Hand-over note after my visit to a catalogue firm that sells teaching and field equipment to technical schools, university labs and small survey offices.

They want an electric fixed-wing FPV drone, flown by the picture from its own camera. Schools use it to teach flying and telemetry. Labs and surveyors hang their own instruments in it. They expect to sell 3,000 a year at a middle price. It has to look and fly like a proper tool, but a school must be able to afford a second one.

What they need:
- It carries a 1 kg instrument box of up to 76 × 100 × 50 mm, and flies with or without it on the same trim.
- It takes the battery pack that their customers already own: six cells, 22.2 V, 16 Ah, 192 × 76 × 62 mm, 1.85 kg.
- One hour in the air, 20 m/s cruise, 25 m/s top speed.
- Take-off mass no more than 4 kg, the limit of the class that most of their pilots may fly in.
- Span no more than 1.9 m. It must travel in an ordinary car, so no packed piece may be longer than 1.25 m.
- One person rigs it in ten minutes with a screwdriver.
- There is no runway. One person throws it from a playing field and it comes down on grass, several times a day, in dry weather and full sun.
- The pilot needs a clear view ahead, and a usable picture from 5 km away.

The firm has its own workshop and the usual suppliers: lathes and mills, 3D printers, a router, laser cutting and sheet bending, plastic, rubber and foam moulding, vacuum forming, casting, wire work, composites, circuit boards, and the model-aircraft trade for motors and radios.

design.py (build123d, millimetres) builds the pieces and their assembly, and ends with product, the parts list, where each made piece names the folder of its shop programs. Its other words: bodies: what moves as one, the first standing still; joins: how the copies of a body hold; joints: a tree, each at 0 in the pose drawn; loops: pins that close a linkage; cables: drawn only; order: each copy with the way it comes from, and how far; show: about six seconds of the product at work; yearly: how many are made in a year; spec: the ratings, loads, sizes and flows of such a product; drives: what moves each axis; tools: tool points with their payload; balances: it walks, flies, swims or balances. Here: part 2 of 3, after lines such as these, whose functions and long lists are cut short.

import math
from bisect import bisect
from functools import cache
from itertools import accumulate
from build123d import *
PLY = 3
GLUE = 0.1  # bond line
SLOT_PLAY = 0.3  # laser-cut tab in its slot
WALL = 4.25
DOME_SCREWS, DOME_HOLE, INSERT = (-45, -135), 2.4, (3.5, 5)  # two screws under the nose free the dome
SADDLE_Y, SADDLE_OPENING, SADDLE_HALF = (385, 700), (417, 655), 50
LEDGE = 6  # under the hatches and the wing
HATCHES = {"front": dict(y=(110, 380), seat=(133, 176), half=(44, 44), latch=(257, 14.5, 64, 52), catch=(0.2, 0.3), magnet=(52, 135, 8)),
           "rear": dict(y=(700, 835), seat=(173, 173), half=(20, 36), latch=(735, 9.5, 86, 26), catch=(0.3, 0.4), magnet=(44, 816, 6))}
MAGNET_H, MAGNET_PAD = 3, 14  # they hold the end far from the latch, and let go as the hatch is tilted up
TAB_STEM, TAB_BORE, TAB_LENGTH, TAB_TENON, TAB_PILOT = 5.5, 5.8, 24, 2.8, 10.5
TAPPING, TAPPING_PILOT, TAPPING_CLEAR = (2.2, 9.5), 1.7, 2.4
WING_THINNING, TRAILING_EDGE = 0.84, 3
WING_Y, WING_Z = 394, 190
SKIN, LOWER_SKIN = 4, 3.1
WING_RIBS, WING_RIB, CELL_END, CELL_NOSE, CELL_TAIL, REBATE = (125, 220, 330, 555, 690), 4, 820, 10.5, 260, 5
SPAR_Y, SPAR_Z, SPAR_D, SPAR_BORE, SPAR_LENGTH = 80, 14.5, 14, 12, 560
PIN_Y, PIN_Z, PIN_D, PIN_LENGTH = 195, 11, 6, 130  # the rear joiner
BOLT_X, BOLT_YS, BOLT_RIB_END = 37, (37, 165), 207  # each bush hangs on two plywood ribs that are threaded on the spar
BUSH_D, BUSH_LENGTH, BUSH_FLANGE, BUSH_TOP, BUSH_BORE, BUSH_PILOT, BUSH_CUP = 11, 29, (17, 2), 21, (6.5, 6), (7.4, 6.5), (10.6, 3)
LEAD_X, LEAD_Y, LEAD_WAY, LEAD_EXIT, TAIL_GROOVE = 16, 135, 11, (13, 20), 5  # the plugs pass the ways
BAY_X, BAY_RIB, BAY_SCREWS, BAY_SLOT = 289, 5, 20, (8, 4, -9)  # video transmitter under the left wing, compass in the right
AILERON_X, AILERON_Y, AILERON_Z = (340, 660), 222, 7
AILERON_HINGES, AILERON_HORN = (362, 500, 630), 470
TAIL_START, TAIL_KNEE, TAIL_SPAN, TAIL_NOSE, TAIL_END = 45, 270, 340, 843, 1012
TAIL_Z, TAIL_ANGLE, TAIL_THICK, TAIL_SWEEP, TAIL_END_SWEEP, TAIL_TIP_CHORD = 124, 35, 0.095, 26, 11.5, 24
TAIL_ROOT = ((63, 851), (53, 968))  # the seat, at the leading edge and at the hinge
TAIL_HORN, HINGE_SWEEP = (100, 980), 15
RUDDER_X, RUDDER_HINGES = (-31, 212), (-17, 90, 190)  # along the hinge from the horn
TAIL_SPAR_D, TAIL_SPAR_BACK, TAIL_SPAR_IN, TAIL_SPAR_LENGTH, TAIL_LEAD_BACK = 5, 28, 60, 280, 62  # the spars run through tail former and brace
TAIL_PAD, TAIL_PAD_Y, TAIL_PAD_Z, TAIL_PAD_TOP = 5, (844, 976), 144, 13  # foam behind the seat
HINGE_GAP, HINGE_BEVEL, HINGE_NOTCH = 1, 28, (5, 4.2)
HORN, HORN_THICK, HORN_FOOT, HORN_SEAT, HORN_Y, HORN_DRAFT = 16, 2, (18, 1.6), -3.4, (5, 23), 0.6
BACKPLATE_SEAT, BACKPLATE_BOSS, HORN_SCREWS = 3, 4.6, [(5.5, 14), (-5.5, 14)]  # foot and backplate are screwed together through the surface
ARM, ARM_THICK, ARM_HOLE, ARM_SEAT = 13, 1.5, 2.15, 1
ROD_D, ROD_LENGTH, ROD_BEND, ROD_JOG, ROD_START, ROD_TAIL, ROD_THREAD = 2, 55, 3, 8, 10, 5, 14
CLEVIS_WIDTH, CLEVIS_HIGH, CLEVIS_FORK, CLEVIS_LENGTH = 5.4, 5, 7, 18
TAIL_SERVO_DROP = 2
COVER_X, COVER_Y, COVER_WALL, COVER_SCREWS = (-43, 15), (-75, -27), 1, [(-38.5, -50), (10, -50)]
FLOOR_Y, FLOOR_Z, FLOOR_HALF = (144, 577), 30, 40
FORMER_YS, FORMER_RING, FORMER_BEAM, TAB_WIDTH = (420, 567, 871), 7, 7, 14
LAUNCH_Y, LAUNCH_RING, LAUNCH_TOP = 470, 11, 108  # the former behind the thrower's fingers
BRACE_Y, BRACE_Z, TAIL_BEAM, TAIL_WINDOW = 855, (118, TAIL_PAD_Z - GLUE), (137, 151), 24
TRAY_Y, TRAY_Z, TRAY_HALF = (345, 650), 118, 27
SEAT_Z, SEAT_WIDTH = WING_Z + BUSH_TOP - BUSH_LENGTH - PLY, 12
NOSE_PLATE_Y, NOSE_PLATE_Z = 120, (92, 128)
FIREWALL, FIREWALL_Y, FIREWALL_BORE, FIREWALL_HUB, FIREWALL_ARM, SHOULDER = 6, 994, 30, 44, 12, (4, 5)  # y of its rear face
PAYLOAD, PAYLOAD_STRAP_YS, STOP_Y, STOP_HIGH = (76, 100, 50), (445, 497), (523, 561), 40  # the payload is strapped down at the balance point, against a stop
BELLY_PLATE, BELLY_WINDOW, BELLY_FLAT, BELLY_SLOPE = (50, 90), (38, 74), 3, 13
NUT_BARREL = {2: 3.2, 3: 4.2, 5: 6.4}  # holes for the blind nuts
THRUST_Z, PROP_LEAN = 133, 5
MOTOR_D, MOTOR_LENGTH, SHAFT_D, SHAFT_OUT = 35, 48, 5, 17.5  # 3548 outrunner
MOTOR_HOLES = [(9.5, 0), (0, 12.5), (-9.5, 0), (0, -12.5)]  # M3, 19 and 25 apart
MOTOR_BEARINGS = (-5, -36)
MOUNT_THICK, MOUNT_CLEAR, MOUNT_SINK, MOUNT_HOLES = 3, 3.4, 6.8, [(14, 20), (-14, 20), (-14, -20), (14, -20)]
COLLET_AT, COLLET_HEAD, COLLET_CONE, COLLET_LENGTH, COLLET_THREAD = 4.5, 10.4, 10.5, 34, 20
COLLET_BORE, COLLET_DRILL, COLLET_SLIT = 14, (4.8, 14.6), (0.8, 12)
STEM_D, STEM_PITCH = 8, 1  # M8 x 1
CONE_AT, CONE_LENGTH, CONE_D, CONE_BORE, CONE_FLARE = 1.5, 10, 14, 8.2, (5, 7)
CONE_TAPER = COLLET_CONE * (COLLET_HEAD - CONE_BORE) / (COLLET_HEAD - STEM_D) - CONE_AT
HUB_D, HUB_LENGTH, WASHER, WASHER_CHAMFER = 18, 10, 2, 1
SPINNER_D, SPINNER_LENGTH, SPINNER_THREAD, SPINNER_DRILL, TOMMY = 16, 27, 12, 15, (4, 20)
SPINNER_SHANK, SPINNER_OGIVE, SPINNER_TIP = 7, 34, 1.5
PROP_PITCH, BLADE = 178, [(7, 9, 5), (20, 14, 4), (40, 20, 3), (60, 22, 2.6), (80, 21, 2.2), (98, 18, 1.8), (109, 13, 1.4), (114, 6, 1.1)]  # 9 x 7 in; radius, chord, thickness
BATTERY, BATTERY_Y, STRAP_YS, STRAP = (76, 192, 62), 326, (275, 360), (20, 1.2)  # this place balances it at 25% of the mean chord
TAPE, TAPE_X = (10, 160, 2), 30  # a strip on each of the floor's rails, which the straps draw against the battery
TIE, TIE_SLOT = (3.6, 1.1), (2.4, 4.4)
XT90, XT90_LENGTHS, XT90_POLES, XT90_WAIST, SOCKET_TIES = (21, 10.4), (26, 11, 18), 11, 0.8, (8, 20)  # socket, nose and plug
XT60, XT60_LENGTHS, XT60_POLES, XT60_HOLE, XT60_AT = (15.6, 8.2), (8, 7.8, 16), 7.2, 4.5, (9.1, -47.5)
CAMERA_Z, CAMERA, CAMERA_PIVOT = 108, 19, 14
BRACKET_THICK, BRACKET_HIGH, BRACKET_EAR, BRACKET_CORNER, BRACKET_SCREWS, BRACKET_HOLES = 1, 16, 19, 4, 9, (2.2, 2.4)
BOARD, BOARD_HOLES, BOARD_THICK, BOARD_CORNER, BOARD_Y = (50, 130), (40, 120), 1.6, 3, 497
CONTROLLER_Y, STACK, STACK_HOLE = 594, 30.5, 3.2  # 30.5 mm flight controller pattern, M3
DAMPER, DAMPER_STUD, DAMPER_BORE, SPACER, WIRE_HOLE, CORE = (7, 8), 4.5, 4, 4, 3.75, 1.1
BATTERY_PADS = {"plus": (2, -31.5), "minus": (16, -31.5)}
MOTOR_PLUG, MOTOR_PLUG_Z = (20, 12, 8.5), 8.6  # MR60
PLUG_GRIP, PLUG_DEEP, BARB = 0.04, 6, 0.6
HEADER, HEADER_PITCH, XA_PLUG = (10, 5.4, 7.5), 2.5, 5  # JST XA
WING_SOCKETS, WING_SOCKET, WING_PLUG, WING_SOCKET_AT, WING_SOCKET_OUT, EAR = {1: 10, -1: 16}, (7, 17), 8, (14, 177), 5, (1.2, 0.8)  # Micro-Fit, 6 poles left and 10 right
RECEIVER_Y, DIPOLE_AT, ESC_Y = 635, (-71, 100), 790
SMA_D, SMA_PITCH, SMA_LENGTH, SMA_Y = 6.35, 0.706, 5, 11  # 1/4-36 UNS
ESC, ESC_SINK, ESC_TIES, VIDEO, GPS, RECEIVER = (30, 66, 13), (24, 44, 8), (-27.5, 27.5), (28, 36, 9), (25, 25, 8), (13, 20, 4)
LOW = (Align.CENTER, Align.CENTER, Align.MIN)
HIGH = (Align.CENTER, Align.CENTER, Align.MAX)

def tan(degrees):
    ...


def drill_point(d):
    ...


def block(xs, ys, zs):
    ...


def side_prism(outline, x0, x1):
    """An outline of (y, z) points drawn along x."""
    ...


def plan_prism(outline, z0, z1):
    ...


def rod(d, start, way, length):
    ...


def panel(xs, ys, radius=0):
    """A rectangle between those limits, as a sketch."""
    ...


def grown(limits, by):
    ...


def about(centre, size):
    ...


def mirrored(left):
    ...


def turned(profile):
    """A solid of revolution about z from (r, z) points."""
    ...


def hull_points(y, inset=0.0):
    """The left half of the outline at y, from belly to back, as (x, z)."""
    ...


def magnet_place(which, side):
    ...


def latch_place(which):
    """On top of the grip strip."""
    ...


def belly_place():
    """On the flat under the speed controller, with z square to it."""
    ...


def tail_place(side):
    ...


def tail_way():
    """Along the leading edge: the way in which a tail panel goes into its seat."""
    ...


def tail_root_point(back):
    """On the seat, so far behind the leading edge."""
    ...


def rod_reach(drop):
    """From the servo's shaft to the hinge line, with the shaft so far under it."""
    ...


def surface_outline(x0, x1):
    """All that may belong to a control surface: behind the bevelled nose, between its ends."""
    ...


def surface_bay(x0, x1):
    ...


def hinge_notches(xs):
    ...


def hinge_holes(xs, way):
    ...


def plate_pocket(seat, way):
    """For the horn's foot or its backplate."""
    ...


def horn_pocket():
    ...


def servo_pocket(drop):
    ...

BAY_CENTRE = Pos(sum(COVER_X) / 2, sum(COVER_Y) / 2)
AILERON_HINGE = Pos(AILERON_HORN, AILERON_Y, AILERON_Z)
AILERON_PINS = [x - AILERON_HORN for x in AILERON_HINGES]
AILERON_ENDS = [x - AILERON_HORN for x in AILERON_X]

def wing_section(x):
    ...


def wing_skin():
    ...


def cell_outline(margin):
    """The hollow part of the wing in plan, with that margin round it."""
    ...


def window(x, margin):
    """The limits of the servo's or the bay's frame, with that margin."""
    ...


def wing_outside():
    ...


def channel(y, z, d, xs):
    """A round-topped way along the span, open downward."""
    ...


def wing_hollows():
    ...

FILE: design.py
@cache
def make_left_wing():
    with BuildPart() as part:
        add(wing_outside())
        add(wing_hollows(), mode=Mode.SUBTRACT)
        add([AILERON_HINGE * hole for hole in hinge_holes(AILERON_PINS, -1)], mode=Mode.SUBTRACT)
    return part.part


def make_right_wing():
    return mirrored(make_left_wing())


def skin_plan():
    """The servo's window is open aft, so that the skin goes on last, over the leads."""
    xs, ys = window(AILERON_HORN, 3 * GLUE)
    with BuildSketch() as plan:
        Polygon(*cell_outline(REBATE - 2 * GLUE), align=None)
        add([panel(xs, (ys[0], 300), 3), panel(*window(BAY_X, 2 * GLUE), 3)], mode=Mode.SUBTRACT)
        add(panel(about(LEAD_X, LEAD_EXIT[0]), about(LEAD_Y, LEAD_EXIT[1]), 3), mode=Mode.SUBTRACT)
        with Locations(*[(BOLT_X, y) for y in BOLT_YS]):
            Circle(BUSH_D / 2 + GLUE, mode=Mode.SUBTRACT)
    return plan.sketch


@cache
def make_left_wing_skin():
    with BuildPart() as part:
        with BuildSketch(Plane.XY.offset(-2)):
            add(skin_plan())
        extrude(amount=80, dir=(0, 0, 1))
        add(wing_skin(), mode=Mode.INTERSECT)
        add(wing_skin().translate((0, 0, LOWER_SKIN - GLUE)), mode=Mode.SUBTRACT)
    return part.part


def make_right_wing_skin():
    return mirrored(make_left_wing_skin())


def surface_outside(skin, hinge, ends, pins):
    with BuildPart() as part:
        add(skin)
        add(hinge * surface_outline(*grown(ends, -HINGE_GAP)), mode=Mode.INTERSECT)
        add([hinge * cut for cut in (*hinge_notches(pins), plate_pocket(BACKPLATE_SEAT, 1))], mode=Mode.SUBTRACT)
    return part.part


def control_surface(skin, hinge, ends, pins):
    with BuildPart() as part:
        add(surface_outside(skin, hinge, ends, pins))
        add([hinge * cut for cut in (horn_pocket(), *hinge_holes(pins, 1))], mode=Mode.SUBTRACT)
    return part.part


@cache
def make_left_aileron():
    return control_surface(wing_skin(), AILERON_HINGE, AILERON_ENDS, AILERON_PINS)


def make_right_aileron():
    return mirrored(make_left_aileron())


def rib_outline(x, end):
    """A plywood rib that fits at x and ends at that y. x is the wing's y, y its z."""
    curve = wing_section(x).edges().sort_by(SortBy.LENGTH)[-1].translate((0, 0, -SKIN - 2 * GLUE))
    y0, y1 = grown((CELL_NOSE, end), -0.3)
    ys = [y0 + (y1 - y0) * (k / 10) ** 1.5 for k in range(11)]
    top = [(y, max(v.Z for v in curve.intersect(Plane.XZ.offset(-y)).vertices())) for y in ys]
    with BuildSketch() as sketch:
        with BuildLine():
            for k in range(0, len(top) - 1, 2):
                ThreePointArc(*top[k:k + 3])
            Polyline(top[-1], (y1, LOWER_SKIN), (SPAR_Y - 20, LOWER_SKIN), (36, LOWER_SKIN + 0.8), (y0, LOWER_SKIN + 3), top[0])
        make_face()
        for y, z, d in ((SPAR_Y, SPAR_Z, SPAR_D), (PIN_Y, PIN_Z, PIN_D)):
            with Locations((y, z)):
                Circle((d + SLOT_PLAY) / 2, mode=Mode.SUBTRACT)
    return sketch.sketch


def make_root_rib():
    with BuildPart() as part:
        with BuildSketch():
            add(rib_outline(PLY, CELL_TAIL))
            with Locations((48, 13.5), (114, 14), (162, 12.5)):
                SlotOverall(38, 11, mode=Mode.SUBTRACT)
        extrude(amount=PLY, dir=(0, 0, 1))
    return part.part


def make_bolt_rib():
    with BuildPart() as part:
        with BuildSketch():
            add(rib_outline(BOLT_X + BUSH_D, BOLT_RIB_END))
            add([panel(about(y, BUSH_FLANGE[0]), (BUSH_TOP - BUSH_FLANGE[1], 40)) for y in BOLT_YS], mode=Mode.SUBTRACT)
            add(panel(about(LEAD_Y, LEAD_WAY), (0, LOWER_SKIN + 8), 2), mode=Mode.SUBTRACT)
            with Locations((108, SPAR_Z)):
                SlotOverall(32, 12, mode=Mode.SUBTRACT)
            with Locations((58, SPAR_Z - 0.5)):
                SlotOverall(18, 11, mode=Mode.SUBTRACT)
        extrude(amount=PLY, dir=(0, 0, 1))
    return part.part


def rim_at(part, d, z):
    return part.edges().filter_by(GeomType.CIRCLE).sort_by_distance((d / 2, 0, z))[0]


def bush_bore():
    """The room for the bolt and its head."""
    (cup, rim), floor = BUSH_CUP, BUSH_PILOT[1] - BUSH_LENGTH
    with BuildPart() as part:
        add(turned([(0, rim), (cup / 2 + 0.1, rim), (cup / 2, 0), (BUSH_BORE[0] / 2, 0), (BUSH_BORE[1] / 2, floor), (0, floor)]))
        fillet(rim_at(part, cup, 0), 0.5)
    return part.part


def make_bolt_bush():
    (flange, thick), rim, floor = BUSH_FLANGE, BUSH_CUP[1], BUSH_PILOT[1] - BUSH_LENGTH
    pilot = BUSH_PILOT[0] / 2  # clears the blind nut's barrel
    with BuildPart() as part:
        add(turned([(0, rim), (flange / 2, rim), (flange / 2 - 0.1, -thick), (BUSH_D / 2, -thick), (BUSH_D / 2 - 0.27, 0.4 - BUSH_LENGTH), (BUSH_D / 2 - 0.6, -BUSH_LENGTH),
                    (pilot + 0.1, -BUSH_LENGTH), (pilot, floor), (0, floor)]))
        fillet([rim_at(part, BUSH_D, -thick), rim_at(part, 2 * pilot, floor)], 0.5)
        add(bush_bore(), mode=Mode.SUBTRACT)
    return part.part


# ---------------------------------------------------------------- tail

RUDDER_HINGE = Pos(*TAIL_HORN) * Rot(0, 0, HINGE_SWEEP)


def tail_section(s):
    """A symmetric four-digit NACA section with a blunt trailing edge."""
    nose, tail = TAIL_NOSE + (s - TAIL_START) * tan(TAIL_SWEEP), TAIL_END + (s - TAIL_START) * tan(TAIL_END_SWEEP)
    nose += (tail - nose - TAIL_TIP_CHORD) * (max(s - TAIL_KNEE, 0) / (TAIL_SPAN - TAIL_KNEE)) ** 3  # the raked tip
    chord, roots = tail - nose, [k / 7 for k in range(-7, 8)]
    half = lambda t: 5 * TAIL_THICK * chord * (0.2969 * math.sqrt(t) - 0.126 * t - 0.3516 * t ** 2 + 0.2843 * t ** 3 - 0.1036 * t ** 4) + TRAILING_EDGE / 2 * t ** 0.7
    points = [Vector(s, nose + chord * r * r, math.copysign(half(r * r), r)) for r in roots]
    return Wire([Edge.make_spline(points, parameters=roots), Edge.make_line(points[-1], points[0])])


@cache
def tail_skin():
    with BuildPart() as part:
        add(Solid.make_loft([tail_section(s) for s in (TAIL_START, TAIL_KNEE)], ruled=True))
        add(Solid.make_loft([tail_section(TAIL_KNEE + (TAIL_SPAN - TAIL_KNEE) * k / 7) for k in range(8)]))
    return part.part


def tail_root_cut():
    """All that lies inboard of the seat."""
    front, rear = tail_root_point(-30), tail_root_point(200)
    return plan_prism([(front.X, front.Y), (rear.X, rear.Y), (0, rear.Y), (0, front.Y)], -20, 20)


@cache
def tail_outside():
    with BuildPart() as part:
        add(tail_skin())
        add(tail_root_cut(), mode=Mode.SUBTRACT)
        add([RUDDER_HINGE * cut for cut in (surface_bay(-100, RUDDER_X[1]), *hinge_notches(RUDDER_HINGES))], mode=Mode.SUBTRACT)
    return part.part


def tail_hollows():
    along = lambda back: Pos(tail_root_point(back)) * Rot(0, 0, TAIL_SWEEP) * Pos(0, 0, -9)
    return [along(TAIL_SPAR_BACK) * channel(0, 9, TAIL_SPAR_D + 2 * GLUE, (-8, TAIL_SPAR_LENGTH - TAIL_SPAR_IN + 1)),
            along(TAIL_LEAD_BACK) * channel(0, 6.5, TAIL_GROOVE, (-8, 32)), RUDDER_HINGE * servo_pocket(TAIL_SERVO_DROP)]


@cache
def make_left_tail():
    with BuildPart() as part:
        add(tail_outside())
        add(tail_hollows(), mode=Mode.SUBTRACT)
        add([RUDDER_HINGE * hole for hole in hinge_holes(RUDDER_HINGES, -1)], mode=Mode.SUBTRACT)
    return part.part


def make_right_tail():
    return mirrored(make_left_tail())


@cache
def make_left_ruddervator():
    return control_surface(tail_skin(), RUDDER_HINGE, RUDDER_X, RUDDER_HINGES)


def make_right_ruddervator():
    return mirrored(make_left_ruddervator())


# ---------------------------------------------------------------- plywood frame (x across, y up, seen from ahead)

def hull_outline(y, inset):
    """The whole outline at y as a sketch of arcs, for the laser."""
    points = hull_points(y, inset)
    points += [(-x, z) for x, z in points[-2::-1]]
    with BuildSketch() as sketch:
        with BuildLine():
            for k in range(0, len(points) - 1, 2):
                ThreePointArc(*points[k:k + 3])
        make_face()
    return sketch.sketch


def former_opening(y, zs, half=100):
    with BuildSketch() as sketch:
        add(hull_outline(y, WALL + FORMER_RING))
        add(panel((-half, half), zs), mode=Mode.INTERSECT)
    return sketch.sketch


def wing_former(y, sockets):
    top = SEAT_Z - FORMER_BEAM + 1
    with BuildPart() as part:
        with BuildSketch():
            add(hull_outline(y + PLY / 2, WALL + 3 * GLUE))
            add(panel((-100, 100), (WING_Z - LEDGE - GLUE, 230)), mode=Mode.SUBTRACT)
            add(panel(about(0, 2 * (SADDLE_HALF - GLUE)), (top, WING_Z - 2 * GLUE)))
            add(former_opening(y, (FLOOR_Z + 8, TRAY_Z - FORMER_BEAM)), mode=Mode.SUBTRACT)
            add(panel(about(0, 2 * FLOOR_HALF + 1), (FLOOR_Z, FLOOR_Z + 20)), mode=Mode.SUBTRACT)
            add(former_opening(y, (TRAY_Z, top)), mode=Mode.SUBTRACT)
            add([panel(about(0, TAB_WIDTH), (z - 1, z + PLY)) for z in (FLOOR_Z, TRAY_Z)])
            add([panel(about(x, SEAT_WIDTH + SLOT_PLAY), grown((SEAT_Z, SEAT_Z + PLY), SLOT_PLAY / 2)) for x in (BOLT_X, -BOLT_X)], mode=Mode.SUBTRACT)
            with Locations((0, FLOOR_Z - 9)):
                SlotOverall(34, 7, mode=Mode.SUBTRACT)
            if sockets:
                x, z = WING_SOCKET_AT
                add(panel(about(0, 2 * (BOLT_X - 5)), (z - 9, top + 2), 2))
                add([panel(about(side * x, width + 2 * sum(EAR) + SLOT_PLAY), about(z, WING_SOCKET[0] + SLOT_PLAY)) for side, width in WING_SOCKETS.items()], mode=Mode.SUBTRACT)
            else:
                with Locations((0, SEAT_Z + PLY - 0.5)):
                    SlotOverall(46, 6, mode=Mode.SUBTRACT)
        extrude(amount=PLY, dir=(0, 0, 1))
    return part.part


def make_front_former():
    return wing_former(FORMER_YS[0], True)


def make_rear_former():
    return wing_former(FORMER_YS[1], False)


def make_launch_former():
    y = LAUNCH_Y + PLY / 2
    with BuildPart() as part:
        with BuildSketch():
            add(hull_outline(y, WALL + 3 * GLUE))
            add(hull_outline(y, WALL + LAUNCH_RING) - panel((-100, 100), (0, FLOOR_Z + 8)), mode=Mode.SUBTRACT)
            add([panel((-100, 100), (LAUNCH_TOP, 230)), panel(about(0, 2 * FLOOR_HALF + 1), (FLOOR_Z, FLOOR_Z + 20))], mode=Mode.SUBTRACT)
            add(panel(about(0, TAB_WIDTH), (FLOOR_Z - 1, FLOOR_Z + PLY)))
        extrude(amount=PLY, dir=(0, 0, 1))
    return part.part


def spar_slots(y, out=0):
    """Where the two tail spars pass, aslant, through a former whose front face lies at y."""
    root, half = tail_root_point(TAIL_SPAR_BACK), TAIL_SPAR_D / 2 + GLUE
    inner, outer = grown([root.X + (face - root.Y) / tan(TAIL_SWEEP) for face in (y, y + PLY)], half / math.sin(math.radians(TAIL_SWEEP)))
    return [Pos(0, TAIL_Z) * Rot(0, 0, turn) * panel((inner, outer + out), (-half, half), 1) for turn in (TAIL_ANGLE, 180 - TAIL_ANGLE)]


def make_tail_former():
    y = FORMER_YS[2] + PLY
    pad = tail_root_point(y - TAIL_ROOT[0][1]).X - TAIL_PAD - GLUE
    with BuildSketch() as bite:  # clears the foam behind the tail's seats
        add(Pos(0, TAIL_Z) * Rot(0, 0, TAIL_ANGLE) * panel((pad, 120), (-60, TAIL_PAD_TOP + GLUE)))
        add(panel((0, 100), (TAIL_PAD_Z - GLUE, 230)), mode=Mode.INTERSECT)
        mirror(about=Plane.YZ)
    with BuildPart() as part:
        with BuildSketch():
            add(hull_outline(y, WALL + 2 * GLUE))
            add([former_opening(y, (0, TAIL_BEAM[0])), former_opening(y, (TAIL_BEAM[1], 230), TAIL_WINDOW)], mode=Mode.SUBTRACT)
            add([bite.sketch, *spar_slots(FORMER_YS[2], 5)], mode=Mode.SUBTRACT)
        extrude(amount=PLY, dir=(0, 0, 1))
    return part.part


def make_tail_brace():
    with BuildPart() as part:
        with BuildSketch():
            add(hull_outline(BRACE_Y + PLY, WALL + 2 * GLUE))
            add(panel((-100, 100), BRACE_Z), mode=Mode.INTERSECT)
            add(spar_slots(BRACE_Y), mode=Mode.SUBTRACT)
            with Locations((0, sum(BRACE_Z) / 2)), GridLocations(80, 0, 2, 1):
                SlotOverall(26, 12, mode=Mode.SUBTRACT)
        extrude(amount=PLY, dir=(0, 0, 1))
    return part.part


def make_nose_plate():
    with BuildPart() as part:
        with BuildSketch():
            add(hull_outline(NOSE_PLATE_Y, WALL + 3 * GLUE))
            add(panel((-100, 100), NOSE_PLATE_Z), mode=Mode.INTERSECT)
            add([panel((side * 17, side * 50), grown(NOSE_PLATE_Z, -7), 5) for side in (1, -1)], mode=Mode.SUBTRACT)
            with Locations((0, CAMERA_Z)):
                with GridLocations(BRACKET_SCREWS, 0, 2, 1):
                    Circle(1.1, mode=Mode.SUBTRACT)
        extrude(amount=PLY, dir=(0, 0, 1))
    return part.part


def tab_slots(ys):
    return [panel(about(0, TAB_WIDTH + SLOT_PLAY), grown((y, y + PLY), SLOT_PLAY / 2)) for y in ys]


def make_floor():
    under_battery = (4, TAPE_X - TAPE[0] / 2)
    with BuildPart() as part:
        with BuildSketch():
            add(panel(about(0, 2 * FLOOR_HALF), FLOOR_Y, 6))
            add([*tab_slots([*FORMER_YS[:2], LAUNCH_Y]), panel(about(0, PLY + SLOT_PLAY), about(sum(STOP_Y) / 2, TAB_WIDTH + SLOT_PLAY))], mode=Mode.SUBTRACT)
            add([panel((side * (BATTERY[0] / 2 - 0.5), side * 50), about(y, STRAP[0] + 2)) for y in STRAP_YS + PAYLOAD_STRAP_YS for side in (1, -1)], mode=Mode.SUBTRACT)
            with Locations((0, FLOOR_Y[0] + 28)):
                SlotOverall(52, 9, mode=Mode.SUBTRACT)
            for xs, ys in (((4, 29), (186, 224)), (under_battery, (236, 304)), (under_battery, (316, 412)), ((10, 32), (431, 462)), ((10, 32), (481, 559))):
                add([panel([side * x for x in xs], ys, 7) for side in (1, -1)], mode=Mode.SUBTRACT)
        extrude(amount=PLY)
    return part.part


def make_payload_stop():
    """x is the aircraft's y, y its height over the floor."""
    with BuildPart() as part:
        with BuildSketch():
            Polygon((STOP_Y[0], 0), (STOP_Y[1], 0), (STOP_Y[1], 4), (STOP_Y[0] + 6, STOP_HIGH), (STOP_Y[0], STOP_HIGH), align=None)
            add(panel(about(sum(STOP_Y) / 2, TAB_WIDTH), (-PLY, 1)))
        extrude(amount=PLY, dir=(0, 0, 1))
    return part.part


def tie_slots(width, ys):
    return [panel((side * (width / 2 - 0.2), side * (width / 2 - 0.2 + TIE_SLOT[0])), about(y, TIE_SLOT[1])) for y in ys for side in (1, -1)]


def hole_pattern(y, across, along):
    return [Pos(a * across / 2, y + b * along / 2) for a in (1, -1) for b in (1, -1)]


BOARD_SCREWS, STACK_SCREWS = hole_pattern(BOARD_Y, *BOARD_HOLES), hole_pattern(CONTROLLER_Y, STACK, STACK)


def make_tray():
    with BuildPart() as part:
        with BuildSketch():
            add(panel(about(0, 2 * TRAY_HALF), (FORMER_YS[0] - 25, TRAY_Y[1] - 28), 5))
            add(panel(about(0, XT90[0] + 13), TRAY_Y, 5))
            add([*tab_slots(FORMER_YS[:2]), *tie_slots(XT90[0] - 2 * XT90_WAIST, [TRAY_Y[0] + y for y in SOCKET_TIES])], mode=Mode.SUBTRACT)
            with Locations(*BOARD_SCREWS, *STACK_SCREWS):
                Circle(NUT_BARREL[3] / 2, mode=Mode.SUBTRACT)
            for ys, half in (((376, 412), 9), ((444, 494), 20), ((501, 550), 20), ((585, 603), 19)):
                add(panel(about(0, 2 * half), ys, 6), mode=Mode.SUBTRACT)
        extrude(amount=PLY)
    return part.part


def make_belly_plate():
    """The speed controller lies on it, with its heat sink out in the airstream."""
    with BuildPart() as part:
        with BuildSketch():
            RectangleRounded(*BELLY_PLATE, 5)
            RectangleRounded(ESC_SINK[0] + 1, ESC_SINK[1] + 1, 0.8, mode=Mode.SUBTRACT)
            add(tie_slots(ESC[0], ESC_TIES), mode=Mode.SUBTRACT)
        extrude(amount=PLY)
    return part.part


def make_seat_plate():
    with BuildPart() as part:
        with BuildSketch():
            add(panel(about(0, SEAT_WIDTH), (FORMER_YS[0], FORMER_YS[1] + PLY)))
            add([panel(about(0, 22), ys) for ys in ((FORMER_YS[0] + PLY, WING_Y + BOLT_YS[0] + 14), (WING_Y + BOLT_YS[1] - 14, FORMER_YS[1]))])
            with Locations(*[(0, WING_Y + y) for y in BOLT_YS]):
                Circle(NUT_BARREL[5] / 2, mode=Mode.SUBTRACT)
        extrude(amount=PLY)
    return part.part


def make_firewall():
    with BuildSketch() as windows:  # the cooling air leaves by them; the upper one passes the motor's plug
        add(hull_outline(FIREWALL_Y, WALL + SHOULDER[0] + 2))
        with Locations((0, THRUST_Z)):
            Circle(FIREWALL_HUB / 2, mode=Mode.SUBTRACT)
            for x, y in MOUNT_HOLES[:2]:
                Rectangle(200, FIREWALL_ARM, rotation=math.degrees(math.atan2(y, x)), mode=Mode.SUBTRACT)
    with BuildPart() as part:
        with BuildSketch():
            add(hull_outline(FIREWALL_Y, WALL + 2 * GLUE))
            add(windows.sketch, mode=Mode.SUBTRACT)
            with Locations((0, THRUST_Z)):
                Circle(FIREWALL_BORE / 2, mode=Mode.SUBTRACT)
                with Locations(*MOUNT_HOLES):
                    Circle(NUT_BARREL[3] / 2, mode=Mode.SUBTRACT)
        extrude(amount=FIREWALL, dir=(0, 0, 1))
    return part.part


# ---------------------------------------------------------------- propeller drive (z along the shaft: forward in the motor, aft in the adapter)

def motor_vents(d):
    with BuildSketch() as sketch:
        with PolarLocations(12, 4, 45):
            Circle(d / 2)
    return sketch.sketch


def make_cross_mount():
    with BuildPart() as part:
        with BuildSketch() as plate:
            Circle(MOTOR_D / 2 + 1)
            for x, y in MOUNT_HOLES[:2]:
                SlotCenterPoint((0, 0), (x, y), 9)
            fillet([v for v in plate.vertices() if 17 < math.hypot(v.X, v.Y) < 20 and abs(v.Y) > 1], 2)
            add(motor_vents(6), mode=Mode.SUBTRACT)
            Circle(4.8, mode=Mode.SUBTRACT)
            with Locations(*MOUNT_HOLES):
                Circle(MOUNT_CLEAR / 2, mode=Mode.SUBTRACT)
        extrude(amount=MOUNT_THICK)
        with Locations(*[(x, y, MOUNT_THICK) for x, y in MOTOR_HOLES]):
            CounterSinkHole(MOUNT_CLEAR / 2, MOUNT_SINK / 2, counter_sink_angle=90)
    return part.part


def make_motor_stator():
    with BuildPart() as part:
        with BuildSketch():
            Circle(MOTOR_D / 2)
            add(motor_vents(7), mode=Mode.SUBTRACT)
        extrude(amount=-6.5)
        chamfer(part.edges().group_by(Axis.Z)[-1].sort_by(SortBy.LENGTH)[-1], 0.8)
        Cylinder(7, 36, align=HIGH)
        with BuildSketch(Plane.XY.offset(-10)):  # twelve teeth
            Circle(14)
            Circle(13, mode=Mode.SUBTRACT)
            with PolarLocations(13.5, 12, 15):
                Rectangle(3, 1.6, mode=Mode.SUBTRACT)
            with PolarLocations(10, 12):
                Rectangle(7, 2)
        extrude(amount=-25)
        Cylinder(4.5, 40, align=HIGH, mode=Mode.SUBTRACT)
        for z in MOTOR_BEARINGS:
            with Locations((0, 0, z)):
                Cylinder(5.5, 5, align=LOW, mode=Mode.SUBTRACT)
        with Locations(*MOTOR_HOLES):
            Cylinder(1.5, 6, align=HIGH, mode=Mode.SUBTRACT)
    return part.part


def make_motor_winding():
    with BuildPart() as coil:
        with BuildSketch(Plane.YZ.offset(7.6)):
            with Locations((0, -22.5)):
                RectangleRounded(3.8, 29, 1.5)
        with BuildSketch(Plane.YZ.offset(12.4)):
            with Locations((0, -22.5)):
                RectangleRounded(6, 30, 2.4)
        loft()
        add(block((0, 20), (-1, 1), (-35, -10)), mode=Mode.SUBTRACT)
    with BuildPart() as part:
        with PolarLocations(0, 12):
            add(coil.part)
        add(turned([(8.5, -7.2), (10, -7.2), (10, -9), (8.5, -9)]))  # the turns that link the coils
    return part.part


def make_motor_rotor():
    radius, shaft, end = MOTOR_D / 2, SHAFT_D / 2, -MOTOR_LENGTH - SHAFT_OUT
    with BuildPart() as part:
        add(turned([(radius - 1.2, -7), (radius, -7), (radius, -40), (radius - 2, -44), (5.5, -44), (5.5, -MOTOR_LENGTH), (shaft, -MOTOR_LENGTH), (shaft, end + 0.3), (shaft - 0.3, end), (0, end),
                    (0, 1.5), (3.3, 1.5), (3.3, 0), (shaft, 0), (shaft, MOTOR_BEARINGS[1]), (3.3, MOTOR_BEARINGS[1]), (3.3, -40), (radius - 1.2, -40)]))
        with BuildSketch(Plane.XY.offset(-10)):  # fourteen magnets
            with PolarLocations(15.5, 14):
                Rectangle(2.2, 5.4)
        extrude(amount=-25)
        with BuildSketch(Plane.XY.offset(-39)):
            with PolarLocations(10.8, 6):
                Circle(3.5)
        extrude(amount=-6, mode=Mode.SUBTRACT)
    return part.part


def ring(outside, inside, length):
    with BuildPart() as part:
        Cylinder(outside / 2, length, align=LOW)
        Cylinder(inside / 2, length, align=LOW, mode=Mode.SUBTRACT)
    return part.part


def make_bearing_outer():
    return ring(11, 7.1, 5)


def make_bearing_inner():
    return ring(6.9, SHAFT_D, 5)


def collet_radius(z):
    return (COLLET_HEAD + (STEM_D - COLLET_HEAD) * z / COLLET_CONE) / 2


def make_collet():
    drill, deep = COLLET_DRILL
    with BuildPart() as part:
        add(turned([(SHAFT_D / 2, COLLET_BORE), (SHAFT_D / 2, 0.3), (SHAFT_D / 2 + 0.3, 0), (COLLET_HEAD / 2, 0), (STEM_D / 2, COLLET_CONE), (STEM_D / 2, COLLET_LENGTH - 0.8),
                    (STEM_D / 2 - 0.8, COLLET_LENGTH), (0, COLLET_LENGTH), (0, deep + drill_point(drill)), (drill / 2, deep), (drill / 2, COLLET_BORE)]))
        Box(2 * COLLET_HEAD, *COLLET_SLIT, align=LOW, mode=Mode.SUBTRACT)
    return part.part


def make_drive_cone():
    return turned([(collet_radius(CONE_AT), 0), (CONE_D / 2 - 0.5, 0), (CONE_D / 2, 0.5), (CONE_D / 2, CONE_FLARE[0]), (HUB_D / 2, CONE_FLARE[1]), (HUB_D / 2, CONE_LENGTH),
                   (CONE_BORE / 2, CONE_LENGTH), (CONE_BORE / 2, CONE_TAPER)])


def make_prop_washer():
    return turned([(CONE_BORE / 2, 0), (HUB_D / 2, 0), (HUB_D / 2, WASHER - WASHER_CHAMFER), (HUB_D / 2 - WASHER_CHAMFER, WASHER), (CONE_BORE / 2, WASHER)])


def make_spinner_nut():
    with BuildPart() as part:
        with BuildSketch(Plane.XZ):
            with BuildLine():
                core = (STEM_D - STEM_PITCH) / 2
                Polyline((SPINNER_TIP, SPINNER_LENGTH), (0, SPINNER_LENGTH), (0, SPINNER_DRILL + drill_point(2 * core)), (core, SPINNER_DRILL), (core, SPINNER_THREAD), (STEM_D / 2, SPINNER_THREAD),
                         (STEM_D / 2, 0), (SPINNER_D / 2, 0), (SPINNER_D / 2, SPINNER_SHANK))
                RadiusArc((SPINNER_D / 2, SPINNER_SHANK), (SPINNER_TIP, SPINNER_LENGTH), -SPINNER_OGIVE)
            make_face()
        revolve(axis=Axis.Z)
        with Locations((0, 0, TOMMY[1])):
            Cylinder(TOMMY[0] / 2, 2 * SPINNER_D, rotation=(0, 90, 0), mode=Mode.SUBTRACT)
    return part.part


def make_propeller():
    with BuildPart() as blade:
        for r, chord, thick in BLADE:
            twist = min(math.degrees(math.atan(PROP_PITCH / (2 * math.pi * r))), 50)
            with BuildSketch(Plane.XZ.offset(r)):
                Ellipse(chord / 2, thick / 2, rotation=-twist)
        loft()
    with BuildPart() as part:
        Cylinder(HUB_D / 2, HUB_LENGTH)
        with PolarLocations(0, 2):
            add(blade.part)
        Cylinder(STEM_D / 2 + 0.03, HUB_LENGTH, mode=Mode.SUBTRACT)
    return part.part


# ---------------------------------------------------------------- equipment

def make_camera_bracket():
    """z points forward from the nose plate; the camera's M2 side screws draw the ears in on it and hold its tilt."""
    half, t = CAMERA / 2, BRACKET_THICK
    with BuildPart() as part:
        with BuildSketch(Plane.XZ) as section:
            add(panel(about(0, 2 * (half + t)), (0, BRACKET_EAR)))
            fillet(section.vertices().group_by(Axis.Y)[0], 2 * t)
            add(panel(about(0, 2 * half), (t, 40), t), mode=Mode.SUBTRACT)
        extrude(amount=BRACKET_HIGH / 2, both=True)
        fillet(part.edges().filter_by(Axis.X).group_by(Axis.Z)[-1], BRACKET_CORNER)
        with Locations((0, 0, CAMERA_PIVOT)):
            Cylinder(BRACKET_HOLES[0] / 2, 2 * CAMERA, rotation=(0, 90, 0), mode=Mode.SUBTRACT)
        with GridLocations(BRACKET_SCREWS, 0, 2, 1):
            Cylinder(BRACKET_HOLES[1] / 2, 4 * t, mode=Mode.SUBTRACT)
    return part.part


def make_camera():
    with BuildPart() as part:
        Box(CAMERA, CAMERA, 14)
        fillet(part.edges().filter_by(Axis.Z), 2)
        add(turned([(0, 7), (6, 7), (6, 12), (7, 12), (7, 18), (5.5, 18), (4, 18.8), (0, 19.2)]))  # M12 lens
        add([rod(2, (side * 5.5, 0, 0), (side, 0, 0), 5) for side in (1, -1)], mode=Mode.SUBTRACT)
    return part.part


def unit_box(size, radius):
    with BuildPart() as part:
        Box(*size, align=LOW)
        fillet(part.edges().filter_by(Axis.Y), radius)
    return part.part


def make_battery():
    return unit_box(BATTERY, 3)


def make_battery_tape():
    with BuildPart() as part:
        Box(*TAPE, align=LOW)
    return part.part


def band(width, zs, size, corner):
    """A strap or tie, shut round that width and those heights."""
    inner = about(0, width), zs
    with BuildPart() as part:
        with BuildSketch(Plane.XZ):
            add(panel(*(grown(limits, size[1]) for limits in inner), corner + size[1]))
            add(panel(*inner, corner), mode=Mode.SUBTRACT)
        extrude(amount=size[0] / 2, both=True)
    return part.part

def make_battery_strap():
    return band(BATTERY[0], (-PLY, TAPE[2] + BATTERY[2]), STRAP, 1.5)


def make_payload_strap():
    return band(PAYLOAD[0], (-PLY, PAYLOAD[2]), STRAP, 1.5)


def make_socket_tie():
    return band(XT90[0] - 2 * XT90_WAIST, (-PLY, XT90[1]), TIE, 0.1)


def make_drive_tie():
    return band(ESC[0], (-PLY, ESC[2]), TIE, 0.3)


def key(size, shrink=0.0, cut=2.0):
    """A plug's outline, keyed by two cut corners."""
    x, y = size[0] / 2 - shrink, size[1] / 2 - shrink
    with BuildSketch() as sketch:
        Polygon((-x, -y), (x - cut, -y), (x, cut - y), (x, y - cut), (x - cut, y), (-x, y), align=None)
    return sketch.sketch


def make_battery_socket():
    """Its mouth lies at z = 0; the ties lie in its waist."""
    with BuildPart() as part:
        extrude(key(XT90), amount=-XT90_LENGTHS[0])
        extrude(key(XT90, 1.6), amount=-XT90_LENGTHS[1] - 0.2, mode=Mode.SUBTRACT)
        add([block((side * (XT90[0] / 2 - XT90_WAIST), side * XT90[0]), about(0, 2 * XT90[1]), about(-z, TIE_SLOT[1])) for z in SOCKET_TIES for side in (1, -1)], mode=Mode.SUBTRACT)
    return part.part


def make_battery_plug():
    with BuildPart() as part:
        extrude(key(XT90), amount=XT90_LENGTHS[2])
        extrude(key(XT90, 1.6 - PLUG_GRIP / 2), amount=-XT90_LENGTHS[1])
    return part.part


def make_drive_socket():
    base, nose, _ = XT60_LENGTHS
    with BuildPart() as part:
        extrude(key(XT60), amount=base)
        extrude(key(XT60, 1 - PLUG_GRIP / 2), amount=base + nose)
        with GridLocations(XT60_POLES, 0, 2, 1):
            Cylinder(XT60_HOLE / 2 - GLUE, 4, align=HIGH)
    return part.part


def make_drive_plug():
    with BuildPart() as part:
        extrude(key(XT60), amount=XT60_LENGTHS[2])
        extrude(key(XT60, 1), amount=XT60_LENGTHS[1] + 0.2, mode=Mode.SUBTRACT)
    return part.part


def make_power_board():
    with BuildPart() as part:
        with BuildSketch():
            RectangleRounded(*BOARD, BOARD_CORNER)
            with GridLocations(*BOARD_HOLES, 2, 2):
                Circle(STACK_HOLE / 2, mode=Mode.SUBTRACT)
            with Locations(*BATTERY_PADS.values()):
                Circle(WIRE_HOLE / 2, mode=Mode.SUBTRACT)
            with Locations(XT60_AT), GridLocations(XT60_POLES, 0, 2, 1):
                Circle(XT60_HOLE / 2, mode=Mode.SUBTRACT)
        extrude(amount=BOARD_THICK)
    return part.part


def shroud(width, high, length):
    """A keyed socket with its mouth at z = 0, and a ramp for the plug's latch."""
    y = high / 2
    with BuildPart() as part:
        Box(width, high, length, align=HIGH)
        extrude(key((width, high), 0.9, 1), amount=-PLUG_DEEP, mode=Mode.SUBTRACT)
        add(side_prism([(y, -0.3), (y, -2.6), (y + BARB + GLUE, -2.6)], -1.5, 1.5))
    return part.part


def latched_plug(width, high, length):
    y, arm = high / 2, high / 2 + BARB + 3 * GLUE
    with BuildPart() as part:
        Box(width, high, length, align=LOW)
        extrude(key((width, high), 0.9 + GLUE / 2, 1), amount=0.2 - PLUG_DEEP)
        add(side_prism([(y, length - 1.5), (arm, length - 1.5), (arm, -2.65), (y + GLUE, -2.65), (arm, -4.4), (arm + 0.7, -4.4), (arm + 0.7, length + 2), (arm, length + 2), (arm, length), (y, length)], -1.5, 1.5))
    return part.part


def make_servo_header():
    return shroud(*HEADER)


def make_servo_plug():
    return latched_plug(*HEADER[:2], XA_PLUG)


def wing_socket(side):
    """Two ears snap behind the former."""
    width, (high, length), (gap, thick) = WING_SOCKETS[side], WING_SOCKET, EAR
    x, face = width / 2, -WING_SOCKET_OUT
    ear = x + gap + thick
    with BuildPart() as part:
        add(shroud(width, high, length))
        with BuildSketch(Plane.XZ):
            Polygon((x, -length), (ear, -length), (ear, face - PLY - 4), (ear + SLOT_PLAY / 2 + BARB, face - PLY - 0.05), (ear, face - PLY - 0.05), (ear, face - 1), (x + gap, face - 1), (x + gap, 1.5 - length), (x, 1.5 - length), align=None)
            add(panel((x, ear + 1.5), (face, face + 1.5)))
            mirror(about=Plane.YZ)
        extrude(amount=high / 2 - 1, both=True)
    return part.part


def make_left_wing_socket():
    return wing_socket(1)


def make_right_wing_socket():
    return wing_socket(-1)


def make_left_wing_plug():
    return latched_plug(WING_SOCKETS[1], WING_SOCKET[0], WING_PLUG)


def make_right_wing_plug():
    return latched_plug(WING_SOCKETS[-1], WING_SOCKET[0], WING_PLUG)


def make_damper():
    """A stud below and a nut above, with only rubber between them."""
    d, high = DAMPER
    return turned([(0, -DAMPER_STUD), (1.5, -DAMPER_STUD), (1.5, 0), (d / 2, 0), (d / 2, high), (1.5, high), (1.5, high - DAMPER_BORE), (0, high - DAMPER_BORE)])


def make_flight_controller():
    with BuildPart() as part:
        with BuildSketch():
            RectangleRounded(37, 37, 3)
            with GridLocations(STACK, STACK, 2, 2):
                Circle(STACK_HOLE / 2, mode=Mode.SUBTRACT)
        extrude(amount=BOARD_THICK)
        with Locations((0, 0, BOARD_THICK)):
            Box(10, 10, 1.5, align=LOW)
            with PolarLocations(15.5, 4):
                Box(5, 14, 4.2, align=LOW)
    return part.part


def finned(size, fins, deep):
    with BuildPart() as part:
        Box(*size, align=LOW)
        with Locations((0, 0, size[2])), GridLocations(size[0] / (fins + 0.5), 0, fins, 1):
            Box(2.2, size[1], deep, align=HIGH, mode=Mode.SUBTRACT)
    return part.part


def motor_plug_nose(grip):
    """The part of the motor's plug that enters the speed controller, keyed by a cut corner."""
    x, z = MOTOR_PLUG[0] / 2 - 1 + grip, MOTOR_PLUG[2] / 2 - 1 + grip
    with BuildPart() as part:
        with BuildSketch(Plane.XZ):
            Polygon((-x, -z), (x, -z), (x, z - 2), (x - 2, z), (-x, z), align=None)
        extrude(amount=7)
    return part.part


def make_motor_plug():
    with BuildPart() as part:
        Box(*MOTOR_PLUG, align=(Align.CENTER, Align.MIN, Align.CENTER))
        add(motor_plug_nose(PLUG_GRIP / 2))
    return part.part


def make_speed_controller():
    with BuildPart() as part:
        add(unit_box(ESC, 1))
        add(finned(ESC_SINK, 6, 5).rotate(Axis.Y, 180))
        add(Pos(0, ESC[1] / 2, MOTOR_PLUG_Z) * motor_plug_nose(0), mode=Mode.SUBTRACT)
    return part.part


def make_video_transmitter():
    with BuildPart() as part:
        add(finned(VIDEO, 6, 4))
        with GridLocations(BAY_SCREWS, 0, 2, 1):
            Cylinder(1, 4, align=LOW, mode=Mode.SUBTRACT)
        with Locations((0, SMA_Y, VIDEO[2])):
            Box(9, 9, 4, align=HIGH)
            Cylinder(SMA_D / 2, SMA_LENGTH, align=LOW)
    return part.part


def make_video_antenna():
    return turned([(0, SMA_LENGTH + 1), (SMA_D / 2, SMA_LENGTH + 1), (SMA_D / 2, 0), (4.2, 0), (4.2, 8), (1.8, 9), (1.8, 20), (7, 22), (8, 24), (8, 32), (6, 34), (0, 34)])


def make_receiver_antenna():
    with BuildPart() as part:
        Box(62, 3, 3, align=HIGH)
        fillet(part.edges().filter_by(Axis.X), 0.8)
        with Locations((0, -2, 0)):
            Box(8, 7, 3, align=HIGH)
    return part.part


def make_receiver():
    return unit_box(RECEIVER, 1)


def make_satellite_module():
    with BuildPart() as part:
        Box(*GPS[:2], GPS[2] / 2, align=LOW)
        Box(20, 20, GPS[2], align=LOW)
    return part.part


# ---------------------------------------------------------------- standard parts

def screw(d, length, head, high):
    return turned([(0, -length), (0.4 * d, -length), (d / 2, 0.12 * d - length), (d / 2, 0), (head / 2, 0), (head / 2, 0.45 * high), (0.3 * head, high), (0, high)])


def cap_screw(d, length, head):
    return turned([(0, -length), (0.4 * d, -length), (d / 2, 0.12 * d - length), (d / 2, 0), (head / 2, 0), (head / 2, 0.9 * d), (0.46 * head, d), (0, d)])


def make_tapping_screw():
    d, length = TAPPING
    return turned([(0, -length), (0.2, -length), (d / 2, 0.8 * d - length), (d / 2, 0), (2.1, 0), (2.1, 1), (1.4, 1.8), (0, 1.8)])


def make_motor_screw():
    return turned([(0, -8), (1.2, -8), (1.5, -7.7), (1.5, -1.86), (3.36, 0), (0, 0)])


def blind_nut(d, flange, thick, barrel):
    # Its prongs are left off
    r = (NUT_BARREL[d] - GLUE) / 2
    return turned([(d / 2, -thick), (flange / 2, -thick), (flange / 2, 0), (r, 0), (r, barrel - 0.3), (r - 0.3, barrel), (d / 2, barrel)])


def lock_nut(d=2, flats=4, body=1.9, high=2.8):
    with BuildPart() as part:
        with BuildSketch():
            RegularPolygon(flats / 2, 6, major_radius=False)
        extrude(amount=body)
        Cylinder(flats / 2 - 0.2, high, align=LOW)
        Cylinder(d / 2, high, align=LOW, mode=Mode.SUBTRACT)
    return part.part


def pin(d, length):
    return turned([(0, 0), (d / 2 - 0.2, 0), (d / 2, 0.2), (d / 2, length - 0.2), (d / 2 - 0.2, length), (0, length)])


# ---------------------------------------------------------------- places

SIDES = (1, -1)  # left, right
ALONG_X, FORWARD, AFT, UPSIDE_DOWN = Rot(0, 90, 0), Rot(90, 0, 0), Rot(-90, 0, 0), Rot(180, 0, 0)
WING_AT = Pos(0, WING_Y, WING_Z)
MOTOR_AT = Pos(0, FIREWALL_Y + MOUNT_THICK, THRUST_Z) * FORWARD
COLLET_PLACE = Pos(0, FIREWALL_Y + MOUNT_THICK + MOTOR_LENGTH + COLLET_AT, THRUST_Z) * AFT * Rot(0, 0, PROP_LEAN)
HUB_AT = CONE_AT + CONE_LENGTH
TRAY_TOP = TRAY_Z + PLY
BOARD_AT = Pos(0, BOARD_Y, TRAY_TOP + SPACER)
CONTROLLER_AT = Pos(0, CONTROLLER_Y, TRAY_TOP + DAMPER[1])
BRACKET_AT = Pos(0, NOSE_PLATE_Y, CAMERA_Z) * FORWARD
SOCKET_PLACE = Pos(0, TRAY_Y[0], TRAY_TOP + XT90[1] / 2) * FORWARD
WING_PLUGS = {side: Plane((side * WING_SOCKET_AT[0], FORMER_YS[0] + PLY + WING_SOCKET_OUT, WING_SOCKET_AT[1]), x_dir=(-1, 0, 0), z_dir=(0, 1, 0)).location for side in SIDES}
DIPOLE_PLACE = Plane((DIPOLE_AT[0], FORMER_YS[1] + PLY, DIPOLE_AT[1]), x_dir=(0, 0, 1), z_dir=(0, -1, 0)).location
BELLY_AT = belly_place()
MOTOR_PLUG_AT = BELLY_AT * Pos(0, ESC[1] / 2, MOTOR_PLUG_Z)
LATCH_ENDS = [latch_place(which) * Pos(0, 0, -TAB_LENGTH - PLY) for which in HATCHES]
BOLT_RIB_XS = [side * (BOLT_X + way * (BUSH_D / 2 + SLOT_PLAY + PLY / 2)) for side in SIDES for way in (-1, 1)]
BOLTS = [Pos(side * BOLT_X, WING_Y + y, 0) for side in SIDES for y in BOLT_YS]


def across(y, thick=PLY):
    """A former whose front face lies at y."""
    return Pos(0, y + thick, 0) * FORWARD


def lengthwise(x):
    """A rib whose middle lies at x."""
    return Plane.YZ.offset(x - PLY / 2).location


def on_board(x, y, high=0):
    return BOARD_AT * Pos(x, y, BOARD_THICK + high)


def tail_spar_place(side):
    start, way = tail_root_point(TAIL_SPAR_BACK) - tail_way() * TAIL_SPAR_IN, tail_way()
    return tail_place(side) * Plane((side * start.X, start.Y, 0), z_dir=(side * way.X, way.Y, 0)).location


class Linkage:
    """The places of one control surface's hinges, servo, pushrod and horn."""

    def __init__(self, name, side, hinge, pins, drop):
        self.name, self.side, self.hinge = name, side, hinge
        flip = Rot(0, 0 if side > 0 else 180, 0)
        shaft = hinge * Pos(-side * ROD_JOG / 2, -rod_reach(drop), -drop)
        self.hinges = [hinge * Pos(side * x, 0, 0) for x in pins]
        self.servo = shaft * flip
        self.arm = self.servo * Rot(0 if side > 0 else 180, 0, 0)
        self.crank = shaft * Pos(0, 0, -ARM)
        self.clevis = hinge * Pos(0, 0, -HORN) * Rot(-math.degrees(math.asin((HORN - ARM - drop) / ROD_LENGTH)), 0, 0)
        self.rod = self.clevis * flip
        self.axis, self.aft, self.up = Plane(hinge).x_dir, Plane(hinge).y_dir, Plane(hinge).z_dir


HAND = {1: "left", -1: "right"}
LINKAGES = [Linkage(f"{HAND[side]} aileron", side, WING_AT * Pos(side * AILERON_HORN, AILERON_Y, AILERON_Z), AILERON_PINS, 0) for side in SIDES]
LINKAGES += [Linkage(f"{HAND[side]} ruddervator", side, tail_place(side) * Pos(side * TAIL_HORN[0], TAIL_HORN[1]) * Rot(0, 0, side * HINGE_SWEEP), RUDDER_HINGES, TAIL_SERVO_DROP) for side in SIDES]
COVERS = [link.hinge * Pos(0, 0, -AILERON_Z) for link in LINKAGES[:2]]
BAYS = [WING_AT * Pos(side * BAY_X, AILERON_Y) for side in SIDES]
COVER_HOLES = [place * Pos(side * x, y) * UPSIDE_DOWN for place, side in zip(COVERS + BAYS, 2 * SIDES) for x, y in COVER_SCREWS]
VIDEO_PLACE = BAYS[0] * BAY_CENTRE * Rot(0, 180, 0)
GPS_PLACE = BAYS[1] * Pos(-BAY_CENTRE.position.X, BAY_CENTRE.position.Y, COVER_WALL)
HORN_HOLES = [link.hinge * Pos(x, y, HORN_SEAT - HORN_FOOT[1] + abs(x) * tan(HORN_DRAFT)) * UPSIDE_DOWN for link in LINKAGES for x, y in HORN_SCREWS]


def both_wings(places, z, thick):
    """For a flat piece, which is turned over for the right wing."""
    return [places[0] * Pos(0, 0, z), places[1] * Pos(0, 0, z + thick) * Rot(0, 180, 0)]


def copies(shape, places):
    return [place * shape for place in places]


def magnets(which):
    return copies(pin(HATCHES[which]["magnet"][2], MAGNET_H), [magnet_place(which, side) * Pos(0, 0, z) for z in (0, -MAGNET_H) for side in SIDES])


# ---------------------------------------------------------------- the product

WHITE = "#e4e5e7 plastic"
FOAM, WOOD, NYLON = dict(material="foam", finish=WHITE), dict(material="plywood", finish="plywood"), dict(material="PA6", finish=WHITE)
ALUMINIUM = dict(material="aluminium 6061-T6", finish="aluminium")
MOTOR = "brushless outrunner motor 3548, 700 rpm/V, 22.2 V, 800 W, shaft out of the bell"
SERVO = "digital metal-gear servo 23 x 12 x 24, 5 V, 0.3 N m"
HINGE = "pinned nylon hinge point 2.5 x 32"


def made(folder, stuff, **more):
    return {"folder": folder, **stuff, **more}


def bought(name, material, finish, grams, **more):
    return {"bought": name, "material": material, "finish": finish, "grams": grams, **more}


def thread(male, d, pitch, start, end):
    return {"male": male, "d": d, "pitch": pitch, "from": list(start), "to": list(end)}


def named(piece, *numbers):
    return [f"{piece}-{n}" for n in numbers]


def each(piece, count):
    return named(piece, *range(1, count + 1))


def xyz(point):
    point = point.position if isinstance(point, Location) else point
    return [round(v, 5) for v in point]


def put(names, way=None, travel=30, **more):
    step = {"put": [names] if isinstance(names, str) else names, **more}
    return {**step, "from": xyz(way), "travel": travel} if way is not None else step


LOCK_NUT = bought("nylon-insert nut DIN 985 M2", "steel", "zinc steel", 0.17, threads=[thread(False, 2, 0.4, (0, 0, 0), (0, 0, 2.8))])
PIECES = {
    **{name: made(name.lower().replace(" ", "_"), FOAM) for name in (
        "Left fuselage half", "Right fuselage half", "Nose collar", "Front hatch", "Rear hatch", "Left wing", "Right wing", "Left wing skin", "Right wing skin",
        "Left aileron", "Right aileron", "Left tail panel", "Right tail panel", "Left ruddervator", "Right ruddervator")},
    **{name: made(name.lower().replace(" ", "_"), WOOD) for name in (
        "Floor", "Tray", "Front former", "Launch former", "Rear former", "Tail former", "Tail brace", "Nose plate", "Firewall", "Seat plate", "Payload stop", "Belly plate",
        "Root rib", "Bolt rib", "Servo frame", "Front grip strip", "Rear grip strip", "Front latch bar")},
    "Rear latch bar": made("rear_latch_bar", dict(material="acetal (POM)", finish=WHITE)),
    "Dome": made("dome", dict(material="PETG", finish="clear")),
    "Skid": made("skid", dict(material="PC", finish="dark grey plastic")),
    "Fin shoe": made("fin_shoe", dict(material="PC", finish="dark grey plastic")),
    "Bay cover": made("bay_cover", dict(material="PC", finish=WHITE)),
    "Pull tab": made("pull_tab", dict(material="ASA", finish="black plastic")),
    "Bolt bush": made("bolt_bush", NYLON),
    "Horn": made("horn", NYLON),
    "Backplate": made("backplate", NYLON),
    "Clevis": made("clevis", NYLON, threads=[thread(False, ROD_D, 0.4, (0, -CLEVIS_LENGTH, 0), (0, -CLEVIS_FORK, 0))]),  # its thread sets the rod's length; the horn and the rod's Z-bend keep it from turning
    "Left servo cover": made("left_servo_cover", dict(material="ASA", finish=WHITE)),
    "Right servo cover": made("right_servo_cover", dict(material="ASA", finish=WHITE)),
    "Pushrod": made("pushrod", dict(material="stainless spring steel 301", finish="stainless steel"), threads=[thread(True, ROD_D, 0.4, (0, -ROD_START, 0), (0, -ROD_START - ROD_THREAD, 0))]),
    "Cross mount": made("cross_mount", ALUMINIUM),
    "Collet": made("collet", ALUMINIUM, threads=[thread(True, STEM_D, STEM_PITCH, (0, 0, COLLET_THREAD), (0, 0, COLLET_LENGTH))]),
    "Drive cone": made("drive_cone", ALUMINIUM),
    "Propeller washer": made("propeller_washer", ALUMINIUM),
    "Spinner nut": made("spinner_nut", ALUMINIUM, threads=[thread(False, STEM_D, STEM_PITCH, (0, 0, 0), (0, 0, SPINNER_THREAD))]),
    "Camera bracket": made("camera_bracket", dict(material="aluminium 5052-H32", finish="aluminium")),
    "Power board": made("power_board", dict(material="FR4", finish="green")),
    "Wing spar": bought("carbon fibre tube 14 x 12 x 560", "carbon fibre", "black plastic", 35.4),
    "Main joiner": bought("carbon fibre tube 12 x 9 x 280, ground to 11.9", "carbon fibre", "black plastic", 20.7),
    "Rear joiner": bought("carbon fibre tube 6 x 4 x 130", "carbon fibre", "black plastic", 3.2),
    "Tail spar": bought("carbon fibre tube 5 x 3 x 280", "carbon fibre", "black plastic", 5.4),
    "Hinge fork": bought(HINGE, "PA6", WHITE, 0.15),
    "Hinge eye": bought(HINGE, "PA6", WHITE, 0.1),
    "Servo": bought(SERVO, "ABS", "#1c2a6b plastic", 12.5),
    "Servo output": bought(SERVO, "brass", "brass", 1.5, threads=[thread(False, 2, 0.4, (0, 0, 0), (-4.5, 0, 0))]),
    "Servo arm": bought("servo arm 13 mm, 25-tooth micro spline", "PA6", WHITE, 0.25),
    "Motor stator": bought(MOTOR, "steel", "dark grey paint", 60, threads=[thread(False, 3, 0.5, (x, y, 0), (x, y, -6)) for x, y in MOTOR_HOLES]),
    "Motor winding": bought(MOTOR, "copper", "copper", 30),
    "Motor rotor": bought(MOTOR, "steel", "blackened steel", 62),
    "Motor bearing outer": bought(MOTOR, "steel", "steel", 1.4),
    "Motor bearing inner": bought(MOTOR, "steel", "steel", 0.6),
    "Propeller": bought("pusher propeller 9 x 7 in, 8 mm bore", "PA6-GF30", "black plastic", 16),
    "Camera": bought("FPV camera 19 x 19, 1/2.8 in CMOS, 2.1 mm lens, 12 V 1 W", "ABS", "black plastic", 8, threads=[thread(False, 2, 0.4, (side * CAMERA / 2, 0, 0), (side * 5.5, 0, 0)) for side in SIDES]),
    "Battery": bought("lithium polymer battery 6S 22.2 V 16 Ah 15C, 192 x 76 x 62", "PVC", "#2b2f36 plastic", 1850),
    "Battery strap": bought("hook-and-loop strap 20 x 350", "fabric", "black fabric", 4, flexible=True),
    "Payload strap": bought("hook-and-loop strap 20 x 300", "fabric", "black fabric", 3.4, flexible=True),
    "Socket tie": bought("cable tie 3.6 x 100", "PA6", "black plastic", 0.3, flexible=True),
    "Drive tie": bought("cable tie 3.6 x 150", "PA6", "black plastic", 0.5, flexible=True),
    "Battery tape": bought("self-adhesive hook-and-loop tape 10 x 160, both halves", "fabric", "black fabric", 1.5),
    "Motor plug": bought("MR60 three-pole plug 60 A", "PA6", "yellow plastic", 3),
    "Battery socket": bought("XT90 cable socket 90 A", "PA6", "yellow plastic", 7),
    "Battery plug": bought("XT90-S anti-spark plug 90 A", "PA6", "yellow plastic", 8),
    "Drive socket": bought("XT60 upright board socket 60 A", "brass", "yellow plastic", 3.5),  # brass contacts in nylon
    "Drive plug": bought("XT60 plug 60 A", "PA6", "yellow plastic", 3.5),
    "Servo header": bought("JST XA shrouded header 3-pole, 3 A", "brass", WHITE, 0.3),  # brass pins in nylon, without their solder tails
    "Servo plug": bought("JST XA latching plug 3-pole, 3 A", "PA6", WHITE, 0.3),
    "Left wing socket": bought("Micro-Fit 3.0 panel socket 6-pole, 5 A", "PA6", "black plastic", 1.2),
    "Right wing socket": bought("Micro-Fit 3.0 panel socket 10-pole, 5 A", "PA6", "black plastic", 1.8),
    "Left wing plug": bought("Micro-Fit 3.0 latching plug 6-pole, 5 A", "PA6", "black plastic", 1),
    "Right wing plug": bought("Micro-Fit 3.0 latching plug 10-pole, 5 A", "PA6", "black plastic", 1.6),
    "Flight controller": bought("flight controller F405, 30.5 mm, with gyros, barometer and video overlay, 5 V 1 W", "FR4", "#20242a plastic", 7),
    "Satellite module": bought("satellite receiver with compass 25 x 25, 5 V 0.2 W", "FR4", "#b9a98c plastic", 11),
    "Receiver": bought("2.4 GHz 16-channel receiver, 5 V 0.3 W", "FR4", "black plastic", 2),
    "Video transmitter": bought("5.8 GHz 2 W video transmitter with heat sink, on 25 mW until armed, 12 V 9 W", "aluminium", "aluminium", 15,
                                threads=[thread(True, SMA_D, SMA_PITCH, (0, SMA_Y, VIDEO[2]), (0, SMA_Y, VIDEO[2] + SMA_LENGTH)), *(thread(False, 2, 0.4, (x, 0, 0), (x, 0, 4)) for x in about(0, BAY_SCREWS))]),
    "Video antenna": bought("5.8 GHz stub antenna, SMA", "ABS", "red plastic", 4, threads=[thread(False, SMA_D, SMA_PITCH, (0, 0, 0), (0, 0, SMA_LENGTH + 1))]),
    "Receiver antenna": bought("2.4 GHz dipole antenna 62 mm", "copper", "black plastic", 1),
    "Speed controller": bought("brushless speed controller 6S 70 A with heat sink, low-voltage cut-off and thermal cut-out", "aluminium", "#2a4f9b paint", 48),
    "Damper": bought("silicone anti-vibration standoff M3, 7 x 8, 30 Shore A", "silicone", "black rubber", 0.9,
                     threads=[thread(True, 3, 0.5, (0, 0, 0), (0, 0, -DAMPER_STUD)), thread(False, 3, 0.5, (0, 0, DAMPER[1]), (0, 0, DAMPER[1] - DAMPER_BORE))]),
    "Spacer": bought("nylon spacer 7 x 3.2 x 4", "PA6", "black plastic", 0.15),
    "Wing bolt": bought("nylon pan head screw M5 x 35", "PA6", WHITE, 1, threads=[thread(True, 5, 0.8, (0, 0, 0), (0, 0, -35))]),
    "Wing nut": bought("pronged blind nut M5", "steel", "zinc steel", 2.4, threads=[thread(False, 5, 0.8, (0, 0, -1.2), (0, 0, 9))]),
    "Firewall nut": bought("pronged blind nut M3", "steel", "zinc steel", 0.6, threads=[thread(False, 3, 0.5, (0, 0, -1), (0, 0, 5))]),
    "Tray nut": bought("pronged blind nut M3, short", "steel", "zinc steel", 0.5, threads=[thread(False, 3, 0.5, (0, 0, -1), (0, 0, PLY))]),
    "Cover nut": bought("pronged blind nut M2", "steel", "zinc steel", 0.25, threads=[thread(False, 2, 0.4, (0, 0, -0.6), (0, 0, PLY))]),
    "Dome insert": bought("knurled insert M2 x 5", "brass", "brass", 0.27, threads=[thread(False, 2, 0.4, (0, 0, 0), (0, 0, INSERT[1]))]),
    "Front magnet": {"bought": "MAGNET 8x3"},
    "Rear magnet": {"bought": "MAGNET 6x3"},
    "Dome screw": {"bought": "ISO7045 M2x5"},
    "Clevis screw": {"bought": "ISO7045 M2x10"},
    "Clevis nut": LOCK_NUT,
